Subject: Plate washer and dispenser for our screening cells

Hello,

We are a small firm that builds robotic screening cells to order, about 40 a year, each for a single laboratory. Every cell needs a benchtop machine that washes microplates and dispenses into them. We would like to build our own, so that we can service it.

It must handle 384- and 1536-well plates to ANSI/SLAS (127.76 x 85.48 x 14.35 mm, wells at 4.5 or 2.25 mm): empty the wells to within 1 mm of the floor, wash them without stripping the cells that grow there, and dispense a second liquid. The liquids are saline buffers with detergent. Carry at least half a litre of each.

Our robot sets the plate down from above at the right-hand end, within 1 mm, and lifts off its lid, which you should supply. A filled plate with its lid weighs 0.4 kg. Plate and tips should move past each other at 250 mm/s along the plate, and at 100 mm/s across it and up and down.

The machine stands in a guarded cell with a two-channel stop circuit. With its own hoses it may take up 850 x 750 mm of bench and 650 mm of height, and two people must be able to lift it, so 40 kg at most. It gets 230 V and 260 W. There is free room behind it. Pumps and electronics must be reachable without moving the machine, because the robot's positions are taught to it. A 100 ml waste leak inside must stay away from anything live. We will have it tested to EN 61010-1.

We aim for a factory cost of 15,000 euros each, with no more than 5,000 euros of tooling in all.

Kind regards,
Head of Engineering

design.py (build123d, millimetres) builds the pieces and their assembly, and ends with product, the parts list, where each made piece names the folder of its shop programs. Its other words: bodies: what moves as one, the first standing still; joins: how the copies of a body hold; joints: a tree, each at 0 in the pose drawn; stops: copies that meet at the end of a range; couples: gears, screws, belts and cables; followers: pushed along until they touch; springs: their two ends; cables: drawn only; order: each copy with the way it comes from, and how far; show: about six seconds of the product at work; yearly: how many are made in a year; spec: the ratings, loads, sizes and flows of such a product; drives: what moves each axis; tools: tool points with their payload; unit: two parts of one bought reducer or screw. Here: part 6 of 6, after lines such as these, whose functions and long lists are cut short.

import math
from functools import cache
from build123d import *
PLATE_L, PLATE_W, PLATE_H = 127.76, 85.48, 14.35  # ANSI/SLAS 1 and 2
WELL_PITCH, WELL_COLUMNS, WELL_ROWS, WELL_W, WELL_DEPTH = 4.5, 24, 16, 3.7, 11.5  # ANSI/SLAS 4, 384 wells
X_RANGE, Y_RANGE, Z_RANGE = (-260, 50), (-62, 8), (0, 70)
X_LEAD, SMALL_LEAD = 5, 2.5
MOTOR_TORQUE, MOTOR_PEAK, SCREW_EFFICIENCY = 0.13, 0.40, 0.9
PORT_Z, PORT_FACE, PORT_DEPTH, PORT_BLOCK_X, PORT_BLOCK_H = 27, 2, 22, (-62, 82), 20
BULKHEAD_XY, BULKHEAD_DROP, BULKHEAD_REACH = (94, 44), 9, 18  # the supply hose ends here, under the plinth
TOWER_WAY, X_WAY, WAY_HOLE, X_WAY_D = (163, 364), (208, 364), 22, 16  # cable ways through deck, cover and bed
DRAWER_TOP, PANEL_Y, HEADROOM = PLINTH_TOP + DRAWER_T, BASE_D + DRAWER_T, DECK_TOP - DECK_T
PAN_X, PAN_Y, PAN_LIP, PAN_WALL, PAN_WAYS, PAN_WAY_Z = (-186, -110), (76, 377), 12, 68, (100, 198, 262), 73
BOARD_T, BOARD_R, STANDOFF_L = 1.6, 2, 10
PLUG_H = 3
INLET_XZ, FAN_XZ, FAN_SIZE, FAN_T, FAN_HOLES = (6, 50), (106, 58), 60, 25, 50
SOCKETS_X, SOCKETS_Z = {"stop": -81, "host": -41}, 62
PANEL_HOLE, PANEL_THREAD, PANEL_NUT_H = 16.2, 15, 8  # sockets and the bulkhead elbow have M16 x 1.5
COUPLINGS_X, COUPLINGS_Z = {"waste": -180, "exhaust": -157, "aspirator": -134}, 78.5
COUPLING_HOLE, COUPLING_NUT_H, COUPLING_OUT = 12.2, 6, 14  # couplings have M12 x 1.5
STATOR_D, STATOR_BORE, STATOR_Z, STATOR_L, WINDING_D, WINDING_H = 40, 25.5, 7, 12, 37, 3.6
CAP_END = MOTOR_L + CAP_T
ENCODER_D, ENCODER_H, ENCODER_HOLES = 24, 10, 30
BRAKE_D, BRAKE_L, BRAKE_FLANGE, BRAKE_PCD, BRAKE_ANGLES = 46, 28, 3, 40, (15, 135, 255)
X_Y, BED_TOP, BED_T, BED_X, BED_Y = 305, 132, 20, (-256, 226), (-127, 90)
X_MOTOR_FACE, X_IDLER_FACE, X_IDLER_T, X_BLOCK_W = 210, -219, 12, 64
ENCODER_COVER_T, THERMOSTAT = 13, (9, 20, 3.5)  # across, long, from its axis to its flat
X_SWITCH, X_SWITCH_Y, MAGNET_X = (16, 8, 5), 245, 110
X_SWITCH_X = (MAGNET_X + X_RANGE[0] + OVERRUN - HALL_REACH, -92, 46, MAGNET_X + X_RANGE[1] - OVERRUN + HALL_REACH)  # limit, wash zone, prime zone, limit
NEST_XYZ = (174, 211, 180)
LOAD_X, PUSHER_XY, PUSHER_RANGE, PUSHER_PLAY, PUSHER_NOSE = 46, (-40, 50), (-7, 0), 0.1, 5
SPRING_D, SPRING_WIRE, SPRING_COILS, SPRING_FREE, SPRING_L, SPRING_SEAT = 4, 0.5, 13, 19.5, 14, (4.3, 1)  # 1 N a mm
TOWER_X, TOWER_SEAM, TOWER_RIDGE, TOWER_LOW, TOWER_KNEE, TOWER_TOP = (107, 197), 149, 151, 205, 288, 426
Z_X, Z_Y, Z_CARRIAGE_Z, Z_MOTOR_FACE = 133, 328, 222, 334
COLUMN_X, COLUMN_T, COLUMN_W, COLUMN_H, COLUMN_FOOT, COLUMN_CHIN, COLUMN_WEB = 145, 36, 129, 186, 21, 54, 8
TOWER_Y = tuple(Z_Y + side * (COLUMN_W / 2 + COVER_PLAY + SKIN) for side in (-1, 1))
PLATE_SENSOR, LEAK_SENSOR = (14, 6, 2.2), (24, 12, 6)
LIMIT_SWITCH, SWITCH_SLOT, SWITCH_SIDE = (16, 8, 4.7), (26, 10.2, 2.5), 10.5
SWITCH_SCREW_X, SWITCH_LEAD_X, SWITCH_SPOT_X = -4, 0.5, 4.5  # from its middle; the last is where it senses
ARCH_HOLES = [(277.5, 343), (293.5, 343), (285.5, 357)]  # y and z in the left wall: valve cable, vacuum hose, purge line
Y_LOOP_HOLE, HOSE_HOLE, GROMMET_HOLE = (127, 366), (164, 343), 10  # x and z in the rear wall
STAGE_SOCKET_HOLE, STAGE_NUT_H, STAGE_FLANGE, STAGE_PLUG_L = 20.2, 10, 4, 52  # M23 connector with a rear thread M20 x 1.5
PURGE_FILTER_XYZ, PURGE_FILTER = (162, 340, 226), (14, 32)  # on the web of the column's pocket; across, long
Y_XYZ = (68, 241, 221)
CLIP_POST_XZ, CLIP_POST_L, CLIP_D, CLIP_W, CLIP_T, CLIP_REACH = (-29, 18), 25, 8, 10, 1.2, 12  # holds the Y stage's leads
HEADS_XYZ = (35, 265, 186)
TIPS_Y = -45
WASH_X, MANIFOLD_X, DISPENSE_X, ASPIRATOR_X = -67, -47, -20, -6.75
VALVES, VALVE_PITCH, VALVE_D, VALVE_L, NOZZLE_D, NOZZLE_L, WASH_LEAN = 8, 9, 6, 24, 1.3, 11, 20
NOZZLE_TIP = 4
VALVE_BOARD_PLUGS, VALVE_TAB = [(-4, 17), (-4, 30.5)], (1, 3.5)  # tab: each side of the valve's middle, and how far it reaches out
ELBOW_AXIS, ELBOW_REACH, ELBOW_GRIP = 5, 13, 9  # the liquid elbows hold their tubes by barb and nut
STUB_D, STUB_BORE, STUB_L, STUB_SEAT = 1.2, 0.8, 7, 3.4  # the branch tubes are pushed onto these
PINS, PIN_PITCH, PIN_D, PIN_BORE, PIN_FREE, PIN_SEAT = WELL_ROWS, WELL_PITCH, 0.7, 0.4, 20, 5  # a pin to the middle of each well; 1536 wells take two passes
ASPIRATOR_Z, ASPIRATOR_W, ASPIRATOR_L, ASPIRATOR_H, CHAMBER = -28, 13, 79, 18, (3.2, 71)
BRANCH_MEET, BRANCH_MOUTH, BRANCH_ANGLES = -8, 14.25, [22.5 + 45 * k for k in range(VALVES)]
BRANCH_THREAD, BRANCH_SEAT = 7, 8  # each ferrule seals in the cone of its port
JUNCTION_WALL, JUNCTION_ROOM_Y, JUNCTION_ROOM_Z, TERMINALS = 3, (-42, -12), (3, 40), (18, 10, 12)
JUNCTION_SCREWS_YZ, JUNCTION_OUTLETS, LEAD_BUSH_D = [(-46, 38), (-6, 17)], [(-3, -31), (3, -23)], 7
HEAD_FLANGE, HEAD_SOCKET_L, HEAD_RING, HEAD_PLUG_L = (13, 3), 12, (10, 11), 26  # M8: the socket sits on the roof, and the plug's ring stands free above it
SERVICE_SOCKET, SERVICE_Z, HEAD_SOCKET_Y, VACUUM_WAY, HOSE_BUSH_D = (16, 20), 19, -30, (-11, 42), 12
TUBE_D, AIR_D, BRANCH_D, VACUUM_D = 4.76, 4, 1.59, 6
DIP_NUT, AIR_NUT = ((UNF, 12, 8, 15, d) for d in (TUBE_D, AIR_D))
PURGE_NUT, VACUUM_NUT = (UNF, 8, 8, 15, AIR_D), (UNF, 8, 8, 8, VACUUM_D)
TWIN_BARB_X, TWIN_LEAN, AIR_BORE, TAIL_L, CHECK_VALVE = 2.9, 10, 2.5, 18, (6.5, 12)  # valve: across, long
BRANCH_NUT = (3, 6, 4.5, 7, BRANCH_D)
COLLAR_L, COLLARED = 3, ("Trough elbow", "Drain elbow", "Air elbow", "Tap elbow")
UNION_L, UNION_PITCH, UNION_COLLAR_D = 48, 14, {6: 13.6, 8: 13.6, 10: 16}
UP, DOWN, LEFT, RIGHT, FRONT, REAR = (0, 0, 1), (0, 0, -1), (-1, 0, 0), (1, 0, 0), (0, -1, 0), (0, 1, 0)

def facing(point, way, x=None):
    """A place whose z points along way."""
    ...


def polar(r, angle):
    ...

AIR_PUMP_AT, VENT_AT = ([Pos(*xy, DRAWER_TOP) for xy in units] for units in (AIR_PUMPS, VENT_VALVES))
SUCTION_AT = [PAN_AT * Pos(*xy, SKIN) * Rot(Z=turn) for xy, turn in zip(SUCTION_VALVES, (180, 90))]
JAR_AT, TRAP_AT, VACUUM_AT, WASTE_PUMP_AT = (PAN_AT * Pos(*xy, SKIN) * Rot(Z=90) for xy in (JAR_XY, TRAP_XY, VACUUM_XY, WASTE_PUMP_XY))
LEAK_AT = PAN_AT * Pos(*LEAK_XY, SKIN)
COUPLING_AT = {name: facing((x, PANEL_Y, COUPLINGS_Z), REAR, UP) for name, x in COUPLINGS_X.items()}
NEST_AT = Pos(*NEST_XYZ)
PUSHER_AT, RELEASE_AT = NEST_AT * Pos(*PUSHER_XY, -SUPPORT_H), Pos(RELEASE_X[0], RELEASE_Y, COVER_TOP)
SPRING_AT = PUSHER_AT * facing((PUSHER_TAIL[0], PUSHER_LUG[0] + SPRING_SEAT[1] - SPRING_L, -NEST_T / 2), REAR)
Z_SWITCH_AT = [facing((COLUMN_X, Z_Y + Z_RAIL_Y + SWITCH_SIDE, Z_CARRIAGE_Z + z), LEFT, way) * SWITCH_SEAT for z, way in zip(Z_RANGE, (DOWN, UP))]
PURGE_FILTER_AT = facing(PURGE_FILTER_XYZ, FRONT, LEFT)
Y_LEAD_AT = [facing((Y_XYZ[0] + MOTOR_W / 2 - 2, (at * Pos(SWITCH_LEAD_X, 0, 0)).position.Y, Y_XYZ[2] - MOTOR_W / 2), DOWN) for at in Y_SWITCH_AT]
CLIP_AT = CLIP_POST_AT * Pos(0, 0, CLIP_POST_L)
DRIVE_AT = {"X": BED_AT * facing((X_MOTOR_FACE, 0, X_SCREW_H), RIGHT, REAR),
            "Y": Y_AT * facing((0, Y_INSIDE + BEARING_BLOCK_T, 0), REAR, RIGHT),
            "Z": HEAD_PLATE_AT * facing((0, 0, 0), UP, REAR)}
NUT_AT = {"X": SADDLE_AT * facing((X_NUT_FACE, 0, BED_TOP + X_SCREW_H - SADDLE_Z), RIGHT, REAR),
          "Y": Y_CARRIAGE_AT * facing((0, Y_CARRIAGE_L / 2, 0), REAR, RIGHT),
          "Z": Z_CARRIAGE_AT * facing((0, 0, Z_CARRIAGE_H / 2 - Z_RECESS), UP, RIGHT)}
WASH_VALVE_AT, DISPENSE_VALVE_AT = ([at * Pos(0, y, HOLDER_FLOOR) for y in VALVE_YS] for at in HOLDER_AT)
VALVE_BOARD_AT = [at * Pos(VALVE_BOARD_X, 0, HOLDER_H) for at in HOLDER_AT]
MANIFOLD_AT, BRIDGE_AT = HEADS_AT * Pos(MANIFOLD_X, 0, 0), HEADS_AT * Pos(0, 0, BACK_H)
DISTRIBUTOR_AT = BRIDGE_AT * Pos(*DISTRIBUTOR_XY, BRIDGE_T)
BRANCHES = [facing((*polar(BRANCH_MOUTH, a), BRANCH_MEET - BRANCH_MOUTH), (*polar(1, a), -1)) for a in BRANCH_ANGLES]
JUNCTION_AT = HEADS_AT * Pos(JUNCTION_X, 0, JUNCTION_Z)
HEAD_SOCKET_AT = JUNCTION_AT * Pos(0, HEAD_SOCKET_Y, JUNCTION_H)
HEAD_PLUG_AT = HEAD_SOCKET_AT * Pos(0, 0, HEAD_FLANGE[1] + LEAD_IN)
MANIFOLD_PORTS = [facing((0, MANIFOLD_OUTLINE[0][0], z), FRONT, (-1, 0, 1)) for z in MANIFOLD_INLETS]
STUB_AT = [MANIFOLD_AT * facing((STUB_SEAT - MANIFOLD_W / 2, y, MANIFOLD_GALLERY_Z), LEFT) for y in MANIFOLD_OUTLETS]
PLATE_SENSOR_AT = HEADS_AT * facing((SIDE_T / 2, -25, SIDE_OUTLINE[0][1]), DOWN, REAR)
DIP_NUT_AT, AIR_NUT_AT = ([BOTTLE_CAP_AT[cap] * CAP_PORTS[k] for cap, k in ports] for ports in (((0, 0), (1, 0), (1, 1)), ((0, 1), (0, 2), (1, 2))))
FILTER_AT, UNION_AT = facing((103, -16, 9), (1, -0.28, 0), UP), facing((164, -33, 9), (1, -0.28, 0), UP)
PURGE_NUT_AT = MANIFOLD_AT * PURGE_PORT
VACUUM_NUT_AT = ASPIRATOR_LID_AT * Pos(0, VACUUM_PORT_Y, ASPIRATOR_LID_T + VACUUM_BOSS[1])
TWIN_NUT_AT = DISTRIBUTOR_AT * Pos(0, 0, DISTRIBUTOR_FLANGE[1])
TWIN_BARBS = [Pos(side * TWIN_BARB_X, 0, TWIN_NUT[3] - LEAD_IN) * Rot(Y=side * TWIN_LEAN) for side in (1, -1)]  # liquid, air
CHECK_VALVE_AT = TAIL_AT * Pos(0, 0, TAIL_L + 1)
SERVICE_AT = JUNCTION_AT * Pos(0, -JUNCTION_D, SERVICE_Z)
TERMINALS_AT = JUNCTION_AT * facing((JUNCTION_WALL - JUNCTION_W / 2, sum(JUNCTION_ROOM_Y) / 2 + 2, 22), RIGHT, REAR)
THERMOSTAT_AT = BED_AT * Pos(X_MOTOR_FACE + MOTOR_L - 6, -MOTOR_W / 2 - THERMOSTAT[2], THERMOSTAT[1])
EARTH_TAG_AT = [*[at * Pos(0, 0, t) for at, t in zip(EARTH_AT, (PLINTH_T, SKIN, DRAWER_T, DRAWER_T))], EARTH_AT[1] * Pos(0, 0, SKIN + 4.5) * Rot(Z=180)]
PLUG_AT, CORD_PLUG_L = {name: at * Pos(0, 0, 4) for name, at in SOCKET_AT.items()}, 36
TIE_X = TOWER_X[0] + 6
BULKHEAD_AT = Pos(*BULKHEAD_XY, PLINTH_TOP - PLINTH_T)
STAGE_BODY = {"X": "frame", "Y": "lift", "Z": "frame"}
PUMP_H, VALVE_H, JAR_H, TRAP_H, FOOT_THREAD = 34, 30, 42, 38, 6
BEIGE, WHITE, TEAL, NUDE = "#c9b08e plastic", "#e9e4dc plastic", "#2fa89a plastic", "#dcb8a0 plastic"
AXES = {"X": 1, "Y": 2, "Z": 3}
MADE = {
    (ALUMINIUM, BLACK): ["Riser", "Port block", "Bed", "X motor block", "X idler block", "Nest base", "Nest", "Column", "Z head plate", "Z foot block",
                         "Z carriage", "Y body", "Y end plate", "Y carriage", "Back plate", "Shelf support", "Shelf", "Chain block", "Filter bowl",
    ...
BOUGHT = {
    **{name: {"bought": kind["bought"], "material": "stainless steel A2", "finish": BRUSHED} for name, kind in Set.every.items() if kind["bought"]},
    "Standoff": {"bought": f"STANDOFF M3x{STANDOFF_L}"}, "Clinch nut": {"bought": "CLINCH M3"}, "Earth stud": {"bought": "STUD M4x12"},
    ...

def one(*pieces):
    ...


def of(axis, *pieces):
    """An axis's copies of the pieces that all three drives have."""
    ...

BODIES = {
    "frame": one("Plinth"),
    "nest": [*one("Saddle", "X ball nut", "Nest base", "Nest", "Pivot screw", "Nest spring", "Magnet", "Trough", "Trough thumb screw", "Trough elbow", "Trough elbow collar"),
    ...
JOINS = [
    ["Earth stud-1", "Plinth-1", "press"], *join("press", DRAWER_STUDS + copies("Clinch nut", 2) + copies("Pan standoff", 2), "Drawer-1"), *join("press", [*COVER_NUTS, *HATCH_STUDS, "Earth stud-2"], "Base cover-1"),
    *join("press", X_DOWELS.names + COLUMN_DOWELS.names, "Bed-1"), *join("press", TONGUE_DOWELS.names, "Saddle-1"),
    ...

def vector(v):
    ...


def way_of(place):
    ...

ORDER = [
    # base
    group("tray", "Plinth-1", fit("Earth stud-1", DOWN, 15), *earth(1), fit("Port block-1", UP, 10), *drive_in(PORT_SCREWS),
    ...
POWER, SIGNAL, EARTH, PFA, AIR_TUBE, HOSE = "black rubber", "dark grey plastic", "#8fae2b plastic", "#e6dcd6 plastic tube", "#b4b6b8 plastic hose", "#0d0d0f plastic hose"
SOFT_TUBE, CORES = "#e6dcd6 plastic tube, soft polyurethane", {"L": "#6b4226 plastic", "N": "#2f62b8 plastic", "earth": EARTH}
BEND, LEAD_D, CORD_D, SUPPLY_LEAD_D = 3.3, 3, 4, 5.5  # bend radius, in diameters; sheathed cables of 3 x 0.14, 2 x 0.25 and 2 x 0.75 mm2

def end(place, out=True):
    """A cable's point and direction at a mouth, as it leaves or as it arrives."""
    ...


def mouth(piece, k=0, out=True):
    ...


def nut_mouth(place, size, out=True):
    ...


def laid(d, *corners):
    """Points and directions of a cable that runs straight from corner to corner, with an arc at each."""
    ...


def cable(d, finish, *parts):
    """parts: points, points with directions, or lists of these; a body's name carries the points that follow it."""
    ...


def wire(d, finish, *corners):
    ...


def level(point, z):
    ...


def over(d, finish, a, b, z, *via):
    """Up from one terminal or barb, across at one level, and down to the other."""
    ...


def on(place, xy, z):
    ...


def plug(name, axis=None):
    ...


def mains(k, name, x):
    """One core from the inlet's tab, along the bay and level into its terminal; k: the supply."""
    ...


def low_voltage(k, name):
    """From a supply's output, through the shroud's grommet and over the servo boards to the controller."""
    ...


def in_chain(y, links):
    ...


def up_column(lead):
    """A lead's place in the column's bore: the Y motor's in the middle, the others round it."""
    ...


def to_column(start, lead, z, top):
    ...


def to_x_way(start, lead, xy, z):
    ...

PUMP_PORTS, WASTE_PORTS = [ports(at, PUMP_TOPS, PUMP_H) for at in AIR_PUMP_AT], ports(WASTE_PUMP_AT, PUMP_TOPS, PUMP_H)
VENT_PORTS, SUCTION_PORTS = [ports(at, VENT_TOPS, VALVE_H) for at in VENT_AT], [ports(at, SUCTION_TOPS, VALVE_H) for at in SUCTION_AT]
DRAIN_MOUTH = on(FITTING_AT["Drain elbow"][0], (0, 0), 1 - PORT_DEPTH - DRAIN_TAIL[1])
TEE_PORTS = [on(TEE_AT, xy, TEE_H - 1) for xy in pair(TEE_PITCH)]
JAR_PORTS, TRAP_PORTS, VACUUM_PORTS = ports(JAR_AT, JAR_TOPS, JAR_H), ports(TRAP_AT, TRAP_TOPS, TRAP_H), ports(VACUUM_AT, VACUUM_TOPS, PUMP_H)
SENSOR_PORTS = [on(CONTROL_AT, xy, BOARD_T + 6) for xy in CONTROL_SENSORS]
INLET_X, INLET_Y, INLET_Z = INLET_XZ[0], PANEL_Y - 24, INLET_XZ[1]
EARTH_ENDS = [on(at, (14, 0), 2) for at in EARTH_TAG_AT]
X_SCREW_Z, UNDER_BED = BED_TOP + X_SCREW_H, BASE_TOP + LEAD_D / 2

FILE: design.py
X_WAYS = [(X_WAY[0] + x, X_WAY[1] + y) for x, y in ((0, -1), (2, 4), (4, -3), (-3.7, -3.5), (-1, -5), (-5, 0), (-3, 4))]
BUNDLE = ((-1, -1.7), (-1.1, 1.9), (2.3, -0.9), (1.9, 1.6))  # the Y stage's four leads, side by side
Y_LOOP = [(Y_LOOP_HOLE[0] + v, Y_LOOP_HOLE[1] - u) for u, v in BUNDLE]

IN_CLIP = [on(CLIP_AT, (CLIP_REACH + u, 0), CLIP_D / 2 + CLIP_T + v) for u, v in BUNDLE]


def through_wall(d, finish, start, way, lane, z, to, *via):
    """From the wet pan through a grommet of its splash wall, and down to the controller; lane: from the grommet's middle along y."""
    y = PAN_WAYS[way] + lane
    return over(d, finish, start, to, z, *[(PAN_X[1] - 24, y)] * (abs(y - start[1]) > 0.1), (PAN_X[1] + 19, y), *via)


def to_coupling(start, name):
    x, y = COUPLINGS_X[name], PANEL_Y - PANEL_THREAD
    return wire(6, AIR_TUBE, start, level(start, COUPLINGS_Z), *[(x, y - 22, COUPLINGS_Z)] * (abs(x - start[0]) > 0.1), (x, y + 1, COUPLINGS_Z))


def to_stage_socket(d, finish, name, lead, z, x, height):
    return wire(d, finish, *to_column(plug(name, "Y"), lead, z, height - 42), (x, up_column(lead)[1] - 2, height - 24), (x, up_column(lead)[1] - 2, height), (x, TOWER_Y[1] - 5, height))


def y_loop(d, finish, j, *tail):
    """From the plug behind the tower, down through the P-clip to the Y stage."""
    (x, height), y = Y_LOOP[j], TOWER_Y[1] + STAGE_FLANGE + STAGE_PLUG_L
    return cable(d, finish, ((x, y - 5, height), REAR), ((x, y, height), REAR), ((x - 4, y + 30 + 2 * j, height - 36), DOWN), "lift",
                 laid(d, level(IN_CLIP[j], 256), level(IN_CLIP[j], tail[0][2]), *tail))


def to_grommet(hole, x):
    """Up the column's pocket, and out of the tower's left wall."""
    y, height = ARCH_HOLES[hole]
    return [(x, y, height), (TIE_X, y, height), (TOWER_X[0] - 3, y, height)]


def coil(k, steps=12):
    """The spare length of the supply hose, which lies on the floor."""
    angle, shrink = 250 + k * 360 / steps, 9 * k / steps
    return 105 + polar(62 - shrink, angle)[0], -88 + polar(53 - shrink, angle)[1], 4


CABLES = [
    # mains and supplies
    *[mains(k, name, INLET_X + 8 - 7 * j) for k in (0, 1) for j, name in enumerate(CORES)],
    wire(2.5, EARTH, (INLET_X - 6, INLET_Y, INLET_Z + 6), (INLET_X - 6, 346, INLET_Z + 6), (INLET_X - 6, 346, 38), (INLET_X + 5, *on(EARTH_TAG_AT[2], (32, 0), 2)[1:]), EARTH_ENDS[2]),
    wire(2.5, EARTH, EARTH_ENDS[3], on(EARTH_TAG_AT[3], (26, 0), 2), (183, 170, 54), (188, 352, 54), (192, 371, 79), level(EARTH_ENDS[1], 79), EARTH_ENDS[1]),
    wire(2.5, EARTH, EARTH_ENDS[4], level(EARTH_ENDS[4], 24), (218, 345, 24), (218, 318, 19), on(EARTH_TAG_AT[0], (20, 0), 2), EARTH_ENDS[0]),
    low_voltage(0, "48 V"), low_voltage(1, "24 V"),
    *[over(5, POWER, plug(axis), plug("bus", axis), 49, *[(-36, 148)] * (axis == "X")) for axis in AXES],
    *[wire(4, SIGNAL, plug(name), level(plug(name), z), (SOCKETS_X[name], plug(name)[1], z), (SOCKETS_X[name], 330, SOCKETS_Z), (SOCKETS_X[name], PANEL_Y - PANEL_THREAD, SOCKETS_Z))
      for name, z in (("stop", 62), ("host", 57))],
    wire(CORD_D, SIGNAL, plug("fan"), level(plug("fan"), 82), (58, 260, 82), (58, 367, 76), (FAN_XZ[0] - FAN_SIZE / 2, 367, 76)),
    # pumps, valves and sensors on the drawer
    *[over(CORD_D, SIGNAL, plug(name), to, z, *via) for name, to, z, *via in (
        ("pump 1", on(AIR_PUMP_AT[0], (9, 8), PUMP_H), 68), ("pump 2", on(AIR_PUMP_AT[1], (9, 8), PUMP_H), 68),
        ("vent 1", on(VENT_AT[0], (-5, -5), VALVE_H), 68, (20, 58)), ("vent 2", on(VENT_AT[1], (-5, -5), VALVE_H), 68, (20, 52), (100, 56)))],
    *[through_wall(CORD_D, SIGNAL, start, way, lane, z, plug(name), *via) for name, start, way, lane, z, *via in (
        ("suction 1", on(SUCTION_AT[0], (5, -3), VALVE_H), 0, -4, 69), ("leak", on(LEAK_AT, (0, 0), LEAK_SENSOR[2]), 1, 0, 73), ("float", on(JAR_AT, (0, 0), JAR_H), 0, 0, 78),
        ("vacuum", on(VACUUM_AT, (-12, -14), PUMP_H), 2, 1, 73, (-84, 200)), ("vacuum", on(WASTE_PUMP_AT, (9, -8), PUMP_H), 2, -4, 69, (-88, 200)),
        ("suction 2", on(SUCTION_AT[1], (-5, 5), VALVE_H), 2, 4, 69, (-76, 200)))],
    # X axis
    wire(4, POWER, *to_x_way(plug("motor", "X"), "X motor", X_WAYS[0], 62), level(X_WAYS[0], X_SCREW_Z), (X_MOTOR_FACE + 25, X_WAYS[0][1], X_SCREW_Z),
         (X_MOTOR_FACE + 25, X_Y + WINDING_D / 2, X_SCREW_Z)),
    wire(3.5, SIGNAL, *to_x_way(plug("encoder", "X"), "X encoder", X_WAYS[1], 56), level(X_WAYS[1], X_SCREW_Z - 2), (X_MOTOR_FACE + CAP_END + 2, X_WAYS[1][1], X_SCREW_Z - 2),
         (X_MOTOR_FACE + CAP_END + 2, X_Y + ENCODER_D / 2, X_SCREW_Z - 2)),
    wire(LEAD_D, SIGNAL, *to_x_way(plug("switches", "X"), "thermostat", X_WAYS[2], 52), level(X_WAYS[2], 140), (234, X_WAYS[2][1], 140), (234, 344, 140), (230, 331, 127.5),
         on(THERMOSTAT_AT, (-20, 0), -24.5), on(THERMOSTAT_AT, (-20, 0), 22), on(THERMOSTAT_AT, (0, 0), 22), on(THERMOSTAT_AT, (0, 0), THERMOSTAT[1] / 2)),
    *[wire(LEAD_D, SIGNAL, *to_x_way(plug(name, "X"), f"X {k}", way, 68 + 3 * k), level(way, UNDER_BED + 4.5), (176 + 3 * k, 290, UNDER_BED), (x + 24, 262 - 3 * k, UNDER_BED),
           (x + 4, X_SWITCH_Y, UNDER_BED), (x + 4, X_SWITCH_Y, BED_TOP))
      for k, (x, name, way) in enumerate(zip(X_SWITCH_X, ("switches", "hall", "hall", "switches"), X_WAYS[3:]))],
    # Z axis
    wire(4, POWER, *to_column(plug("motor", "Z"), "Z motor", 70, 327), (Z_X, 368, 334), (Z_X, 368, Z_MOTOR_FACE + 25), (Z_X, Z_Y + WINDING_D / 2, Z_MOTOR_FACE + 25)),
    wire(3.5, SIGNAL, *to_column(plug("encoder", "Z"), "Z encoder", 66, 324), (152, 358, 342), (142, 364, 380), (142, 364, 402), (Z_X + 3, Z_Y + ENCODER_D / 2, 402)),
    wire(LEAD_D, SIGNAL, *to_column(plug("brake"), "brake", 83, 345), (147, 360, 368), (147, 360, 385), (*[c + e for c, e in zip((Z_X, Z_Y), polar(BRAKE_D / 2, 66))], 385)),
    *[wire(LEAD_D, SIGNAL, *to_column(plug("switches", "Z"), lead, 74, z + rise), (x, y, z + back), (x, y, z), (COLUMN_X + SWITCH_SLOT[2], y, z))
      for (lead, rise, x, back), (_, y, z) in zip((("Z low", 30, 178.5, 30), ("Z high", -34, 165, -16)), (on(at, (SWITCH_LEAD_X, 0), 0) for at in Z_SWITCH_AT))],
    # Y axis: fixed leads to the socket behind the tower, and flexing ones from its plug
    to_stage_socket(4, POWER, "motor", "Y motor", 62, 124, 366), to_stage_socket(3.5, SIGNAL, "encoder", "Y encoder", 58, 127, 370),
    to_stage_socket(LEAD_D, SIGNAL, "switches", "Y switches", 78, 128, 364),
    y_loop(4, POWER, 0, (Y_XYZ[0] + WINDING_D / 2, 408, Y_XYZ[2])), y_loop(3.5, SIGNAL, 1, (Y_XYZ[0] + ENCODER_D / 2, 424, Y_XYZ[2])),
    *[y_loop(LEAD_D, SIGNAL, 2 + k, (at.position.X, 400, 185 + 3 * k), level(at.position, 185 + 3 * k), level(at.position, Y_XYZ[2] - SWITCH_SIDE - LIMIT_SWITCH[1] / 2))
      for k, at in enumerate(Y_LEAD_AT)],
    cable(5, "#2a2320 plastic", laid(5, *to_column(plug("heads"), "heads", 81, 242), (160, ARCH_HOLES[0][0], 272), *to_grommet(0, 160)), (49, 299, 347), "heads", (-4, 288, 346), (-26, 250, 333),
          end(HEAD_PLUG_AT * Pos(0, 0, HEAD_PLUG_L), False)),
    # The vacuum hose leaves the tower at the rear and runs outside, so that it meets no lead in the bore or the base
    cable(VACUUM_D, HOSE, laid(VACUUM_D, on(COUPLING_AT["aspirator"], (0, 0), COUPLING_OUT - 1), (COUPLINGS_X["aspirator"], 425, COUPLINGS_Z), (-100, 425, 118), (HOSE_HOLE[0], 425, 118),
                               (HOSE_HOLE[0], 425, HOSE_HOLE[1]), *to_grommet(1, HOSE_HOLE[0])), (41, 321, 345), "heads", (-12, 322, 316), (-37, 317, 272), (-22, 312, 238), (8, 301, 228),
          laid(VACUUM_D, (HEADS_XYZ[0] + VACUUM_WAY[0], 279, HEADS_XYZ[2] + VACUUM_WAY[1]), level(VACUUM_NUT_AT.position, HEADS_XYZ[2] + VACUUM_WAY[1]), nut_mouth(VACUUM_NUT_AT, VACUUM_NUT)[0])),
    wire(AIR_D, AIR_TUBE, *to_column(TEE_PORTS[1], "purge", 88, PURGE_FILTER_XYZ[2]), on(PURGE_FILTER_AT, (0, 0), -2), on(PURGE_FILTER_AT, (0, 0), 1)),
    # The purge line bows to the rear, which gives it slack with the heads lifted and forward
    cable(AIR_D + 1, "#2a2320 plastic hose", laid(AIR_D + 1, on(PURGE_FILTER_AT, (0, 0), PURGE_FILTER[1]), (PURGE_FILTER_XYZ[0], ARCH_HOLES[2][0], PURGE_FILTER_XYZ[2]), *to_grommet(2, 168)),
          "heads", (38, 306, 357), (20, 259, 357), (14, 216, 345), end(CHECK_VALVE_AT * Pos(0, 0, CHECK_VALVE[1] + 1), False)),
    # on the heads
    *[cable(3.5, SIGNAL, "heads", laid(3.5, on(JUNCTION_AT, xy, 17), on(JUNCTION_AT, xy, -6.5), *via, level(to, 196), to))
      for xy, via, to in zip(JUNCTION_OUTLETS, ([], [(4.5, 237, 215.2)]), (on(at, VALVE_BOARD_PLUGS[0], BOARD_T + PLUG_H) for at in VALVE_BOARD_AT))],
    cable(LEAD_D, SIGNAL, "heads", (on(SERVICE_AT, (0, 8), 3), REAR), (on(TERMINALS_AT, (-TERMINALS[0] / 2, 0), 8), REAR)),
    cable(LEAD_D, SIGNAL, "heads", (on(HEAD_SOCKET_AT, (0, 0), -HEAD_SOCKET_L - 3), DOWN), (on(JUNCTION_AT, (0, HEAD_SOCKET_Y), 27), DOWN)),
    cable(LEAD_D, SIGNAL, "heads", laid(LEAD_D, on(PLATE_SENSOR_AT, (-7, 0), 1.6), (42, 215, 156), (42, 215, 199), (21, 215, 199), (21, 251, 199),
                                     on(VALVE_BOARD_AT[1], VALVE_BOARD_PLUGS[1], 17), on(VALVE_BOARD_AT[1], VALVE_BOARD_PLUGS[1], BOARD_T + PLUG_H))),
    *[cable(BRANCH_D, PFA, "heads", end(stub * Pos(0, 0, STUB_L - 2)), end(at * Pos(0, 0, VALVE_L + 4), False)) for stub, at in zip(STUB_AT, WASH_VALVE_AT)],
    *[cable(BRANCH_D, PFA, "heads", nut_mouth(DISTRIBUTOR_AT * BRANCHES[k], BRANCH_NUT), (on(DISTRIBUTOR_AT, polar(22.5, BRANCH_ANGLES[k]), -37), DOWN),
            end(at * Pos(0, 0, VALVE_L + 4), False)) for k, at in zip((5, 6, 4, 7, 3, 0, 2, 1), DISPENSE_VALVE_AT)],
    # liquid: the rear bottle to the wash manifold, the front one to the distributor
    cable(TUBE_D, SOFT_TUBE, nut_mouth(DIP_NUT_AT[1], DIP_NUT), ((-167, 219, 462), UP), ((-151, 207, 479), (1, -0.7, 0)), (-123, 192, 425), (-90, 178, 345),
          "heads", (-44, 170, 240), end(MANIFOLD_AT * MANIFOLD_PORTS[0] * facing((ELBOW_REACH - 1, 0, ELBOW_AXIS), RIGHT), False)),
    cable(TUBE_D, SOFT_TUBE, nut_mouth(DIP_NUT_AT[2], DIP_NUT), ((-173, 233, 462), UP), ((-154, 226, 480), (1, -0.3, 0)), (-122, 210, 425), (-84, 196, 338),
          "heads", (-40, 181, 240), end(MANIFOLD_AT * MANIFOLD_PORTS[1] * facing((ELBOW_REACH - 1, 0, ELBOW_AXIS), RIGHT), False)),
    cable(TUBE_D, SOFT_TUBE, nut_mouth(DIP_NUT_AT[0], DIP_NUT), (-135, 140, 463), (-127, 143, 485), (-97, 160, 537), (-35, 195, 537), "heads", (14, 212, 489), (39, 208, 410), (31, 208, 325),
          end(TWIN_NUT_AT * TWIN_BARBS[0] * Pos(0, 0, 1), False)),
    # air to the rear bottle, and to its sensor
    *[over(6, AIR_TUBE, pump[1], valve[0], 77) for pump, valve in zip(PUMP_PORTS, VENT_PORTS)],
    over(6, AIR_TUBE, mouth("Elbow M5x6", 2)[0], VENT_PORTS[0][1], 83, (-1, 230), (40, 230), (40, VENT_PORTS[0][1][1])),
    over(AIR_D, AIR_TUBE, TEE_PORTS[0], SENSOR_PORTS[1], 86, (-30, 60), (-30, 235), (-62, 235), (-62, 107)),
    cable(6, PFA, mouth("Air elbow"), in_chain(2, 15), (-252, 98, 155), (-226, 135, 172), ((-216, 166, 179), REAR), mouth("Elbow M5x6", 0, False)),
    cable(AIR_D, PFA, mouth("Elbow M5x4"), (-280, 168, 320), (-286, 168, 360), (-277, 175, 405), (-246, 192, 452), (-208, 211, 469), ((-183, 221, 450), (0.2, 0, -1)),
          nut_mouth(AIR_NUT_AT[2], AIR_NUT, False)),
    # air to the front bottle, by the grey hose with its spare length coiled on the floor; its pressure tap; the manifold's purge line
    over(6, AIR_TUBE, on(BULKHEAD_AT, (0, 0), PANEL_THREAD + COLLAR_L), VENT_PORTS[1][1], 83, (114, 110), (114, 235), (184, 235), (184, 104)),
    cable(8, AIR_TUBE, (on(BULKHEAD_AT, (0, -BULKHEAD_REACH), -BULKHEAD_DROP), FRONT), ((BULKHEAD_XY[0], 8, 4), FRONT), ((BULKHEAD_XY[0], -2, 4), FRONT),
          (95, -24, 8), (104, -44, 12), (122, -56, 7), [coil(k) for k in range(17, -1, -1)], (38, -92, 4), (0, -56, 6), (-45, -38, 12), in_chain(-8, 14), (-262, 78, 150), (-234, 63, 171), mouth("Shelf elbow", 0, False)),
    cable(6, PFA, mouth("Shelf fitting"), (-180, 163, 186), (-212, 166, 178), ((-229, 189, 201), UP), ((-229, 189, 215), UP), mouth("Elbow M5x6", 1, False)),
    cable(AIR_D, PFA, mouth("Fitting M5x4"), (-222, 145, 401), (-205, 140, 443), (-175, 133, 467), ((-151, 127, 450), (0.2, 0, -1)), nut_mouth(AIR_NUT_AT[1], AIR_NUT, False)),
    cable(AIR_D, PFA, mouth("Tap elbow"), in_chain(9, 15), (-262, 104, 152), (-246, 140, 172), ((-240, 172, 184), REAR), ((-240, 189, 203), UP), ((-240, 189, 214), UP), (-268, 190, 266), (-293, 188, 325),
          (-294, 178, 400), (-254, 160, 458), (-205, 149, 477), (-166, 142, 462), nut_mouth(AIR_NUT_AT[0], AIR_NUT, False)),
    over(AIR_D, PFA, mouth("Elbow M5x4", 1)[0], SENSOR_PORTS[0], 82, (-38, 100), (-38, 235), (-65, 235), (-65, 91)),
    cable(AIR_D, PFA, mouth("Fitting M5x4", 1), (-160, 180, 322), (-104, 178, 343), (-69, 180, 362), "heads", (-42, 185, 371), (-16, 191, 352), (-8, 195, 300),
          nut_mouth(PURGE_NUT_AT, PURGE_NUT, False)),
    # waste: the trough's hose has slack for the whole feed; the vacuum breaker lets it empty if the trough's drain is blocked
    cable(10, HOSE, "nest", mouth("Trough elbow"), (170, 144, 172), "frame", (259, 81, 164), (323, -4, 155), (360, -83, 139), (371, -125, 117), (359, -128, 83), (322, -102, 47), (272, -70, 22),
          end(UNION_AT * Pos(6, 0, UNION_L - 1), False)),
    cable(8, HOSE, mouth("Drain elbow"), (110, -22, 27), end(UNION_AT * Pos(UNION_PITCH, 0, 1))),
    cable(6, PFA, mouth("Break elbow"), end(FILTER_AT * Pos(0, 0, 1))), cable(6, TEAL, end(FILTER_AT * Pos(0, 0, 56)), end(UNION_AT * Pos(0, 0, 1))),
    wire(6, AIR_TUBE, DRAIN_MOUTH, (DRAIN_MOUTH[0], 59, PORT_Z), (165, 59, 39), (165, 24, 77), (-40, 25, 77), (-110, 54, 77), level(SUCTION_PORTS[0][0], 77), SUCTION_PORTS[0][0]),
    *[over(6, AIR_TUBE, a, b, 86.5) for a, b in ((SUCTION_PORTS[0][1], JAR_PORTS[0]), (SUCTION_PORTS[1][0], JAR_PORTS[1]), (JAR_PORTS[3], TRAP_PORTS[0]),
                                                 (TRAP_PORTS[1], VACUUM_PORTS[0]), (JAR_PORTS[2], WASTE_PORTS[0]))],
    to_coupling(WASTE_PORTS[1], "waste"), to_coupling(VACUUM_PORTS[1], "exhaust"), to_coupling(SUCTION_PORTS[1][1], "aspirator"),
    through_wall(AIR_D, PFA, TRAP_PORTS[2], 2, -2, 78, SENSOR_PORTS[2]),
    # The stop cord runs on to the cell's guard, which is left out
    cable(4.5, SIGNAL, end(PLUG_AT["stop"] * Pos(0, 0, CORD_PLUG_L)), (-76, 462, 40), ((-84, 520, 2.3), (-0.2, 1, 0))),
    # The host cord lies round the left side; it runs on to a computer, which is left out
    cable(4.5, "#6d7075 plastic", end(PLUG_AT["host"] * Pos(0, 0, CORD_PLUG_L)), (-52, 456, 30), (-130, 450, 2.3), (-250, 385, 2.3), (-290, 260, 2.3), (-305, 140, 2.3), (-290, 40, 2.3), (-241, -38, 2.3),
          (-185, -69, 2.3), (-130, -56, 2.3), (-80, -68, 2.3), ((-54, -30, 2.3), (0.3, 1, 0)))]


def thrust_of(torque, lead):
    return round(2000 * math.pi * torque * SCREW_EFFICIENCY / lead)


def drive(axis, lead, speed):
    return {"joint": axis.lower(), "by": of(axis, "Stator", "Rotor"), "rated": thrust_of(MOTOR_TORQUE, lead), "peak": thrust_of(MOTOR_PEAK, lead),
            "speed": speed, "brake": axis == "Z"}


def slide(name, on, moves, at, axis, limits, **more):
    return {"name": name, "type": "slide", "on": on, "moves": moves, "at": vector(at.position), "axis": list(axis), "range": list(limits), **more}


# Z at which the pins stand just off the wells' floor, and at which they pass over the plate
PLATE_TOP, PIN_TIPS = NEST_XYZ[2] + PLATE_H, HEADS_XYZ[2] + ASPIRATOR_Z - PIN_FREE
WELL_FLOOR_Z, PASS_Z = PLATE_TOP - WELL_DEPTH + 0.6 - PIN_TIPS, PLATE_TOP + 2.5 - PIN_TIPS
# The plate's last column, its leftmost, under the pins, in the leaning wash jets and under the dispense tips
JET_LEAD = (WASH_VALVE_AT[0].position.Z + NOZZLE_TIP - NOZZLE_L + PASS_Z - PLATE_TOP) * math.tan(math.radians(WASH_LEAN))
LAST_COLUMN = NEST_XYZ[0] - (WELL_COLUMNS - 1) / 2 * WELL_PITCH
AT_PINS, AT_WASH, AT_DISPENSE = (HEADS_XYZ[0] + x - LAST_COLUMN for x in (ASPIRATOR_X, WASH_X + JET_LEAD, DISPENSE_X))
LID_LIFT, PLATE_LIFT = 60, 3
SWEEP, ROW_Y = (WELL_COLUMNS - 1) * WELL_PITCH, NEST_XYZ[1] - HEADS_XYZ[1] - TIPS_Y

product = {
    "name": "Benchtop microplate washer and dispenser",
    "yearly": 40,
    "pieces": {**{name: {"folder": name.lower().replace(" ", "_"), "material": material, "finish": finish}
                  for (material, finish), names in MADE.items() for name in names}, **BOUGHT},
    "bodies": BODIES,
    "joins": JOINS,
    "joints": [slide("x", "frame", "nest", NUT_AT["X"], RIGHT, X_RANGE, after={"z": Z_RANGE[1]}),  # the controller lifts the heads before it feeds
               slide("z", "frame", "lift", NUT_AT["Z"], UP, Z_RANGE), slide("y", "lift", "heads", NUT_AT["Y"], REAR, Y_RANGE),
               slide("lid", "frame", "lid", NEST_AT, UP, (0, LID_LIFT), loose=True),
               slide("plate", "nest", "plate", NEST_AT, UP, (0, PLATE_LIFT), lifts_off=True, after={"lid": LID_LIFT, "z": Z_RANGE[1], "x": LOAD_X}),
               {"name": "pusher", "type": "hinge", "on": "nest", "moves": "pusher", "at": vector(PUSHER_AT.position), "axis": list(UP), "range": list(PUSHER_RANGE)},
               *[{"name": f"{axis.lower()} screw", "type": "hinge", "on": STAGE_BODY[axis], "moves": f"{axis.lower()} screw", "at": vector(at.position), "axis": way_of(at)}
                 for axis, at in DRIVE_AT.items()]],
    "stops": [{"joint": joint, "at": at, "between": between} for joint, at, between in (
        ("x", X_RANGE[0], ["Saddle-1", "Short buffer-1"]), ("x", X_RANGE[1], ["Saddle-1", "Long buffer-1"]),
        ("y", Y_RANGE[0], ["Y carriage-1", "Short buffer-2"]), ("y", Y_RANGE[1], ["Y carriage-1", "Long buffer-2"]),
        ("z", Z_RANGE[0], ["Z carriage-1", "Short buffer-3"]), ("z", Z_RANGE[1], ["Z carriage-1", "Short buffer-4"]),
        ("pusher", PUSHER_RANGE[1], one("Pusher", "Microplate")))],
    "followers": [{"joint": "pusher", "between": one("Pusher", "Release cam"), "toward": 1}],
    "springs": [{"copy": "Nest spring-1", "from": ["nest", vector(SPRING_AT.position)], "to": ["pusher", vector((SPRING_AT * Pos(0, 0, SPRING_L)).position)]}],
    "couples": [{"follows": f"{axis.lower()} screw", "drive": axis.lower(), "ratio": -360 / lead, "between": one(f"{axis} ball screw", f"{axis} ball nut"), "unit": True}
                for axis, lead in (("X", X_LEAD), ("Y", SMALL_LEAD), ("Z", SMALL_LEAD))],
    "drives": [drive("X", X_LEAD, 250), drive("Y", SMALL_LEAD, 100), drive("Z", SMALL_LEAD, 100)],
    "tools": [{"on": "Nest-1", "at": list(NEST_XYZ), "payload_kg": 0.4}],  # a filled plate under its steel lid
    "cables": CABLES,
    "order": ORDER,
    "show": [{"move": {"lid": LID_LIFT}, "seconds": 0.4}, {"move": {"z": Z_RANGE[1]}, "seconds": 0.8}, {"move": {"x": LOAD_X}, "seconds": 0.4},
             {"move": {"x": AT_PINS, "y": ROW_Y}, "seconds": 0.8},
             {"move": {"z": WELL_FLOOR_Z}, "seconds": 0.5}, {"move": {"z": PASS_Z}, "seconds": 0.3},
             {"move": {"x": AT_WASH, "y": ROW_Y - WELL_PITCH / 2}, "seconds": 0.5}, {"move": {"x": AT_WASH - SWEEP}, "seconds": 1, "steady": True},
             {"move": {"x": AT_DISPENSE - SWEEP, "y": ROW_Y + WELL_PITCH / 2}, "seconds": 0.4}, {"move": {"x": AT_DISPENSE}, "seconds": 1, "steady": True},
             {"move": {"z": Z_RANGE[1]}, "seconds": 0.2}, {"move": {"x": 0, "y": -45}, "seconds": 0.8}, {"move": {"y": 0}, "seconds": 0.5}, {"move": {"z": 0}, "seconds": 0.8}, {"move": {"lid": 0}, "seconds": 0.4}],
    "spec": {"grams": 32600,
             "volts": 230, "watts": 260,
             "flows": [{"of": "water", "bar": 0.35, "in": on(MANIFOLD_AT * MANIFOLD_PORTS[0], (0, 0), -9.5), "out": on(STUB_AT[-1], (0, 0), 1), "bore": 0.7},
                       {"of": "water", "bar": 0.35, "in": on(TWIN_NUT_AT, (0, 0), -10), "out": on(DISTRIBUTOR_AT * BRANCHES[0], (0, 0), -BRANCH_SEAT - 2), "bore": 1}]}}
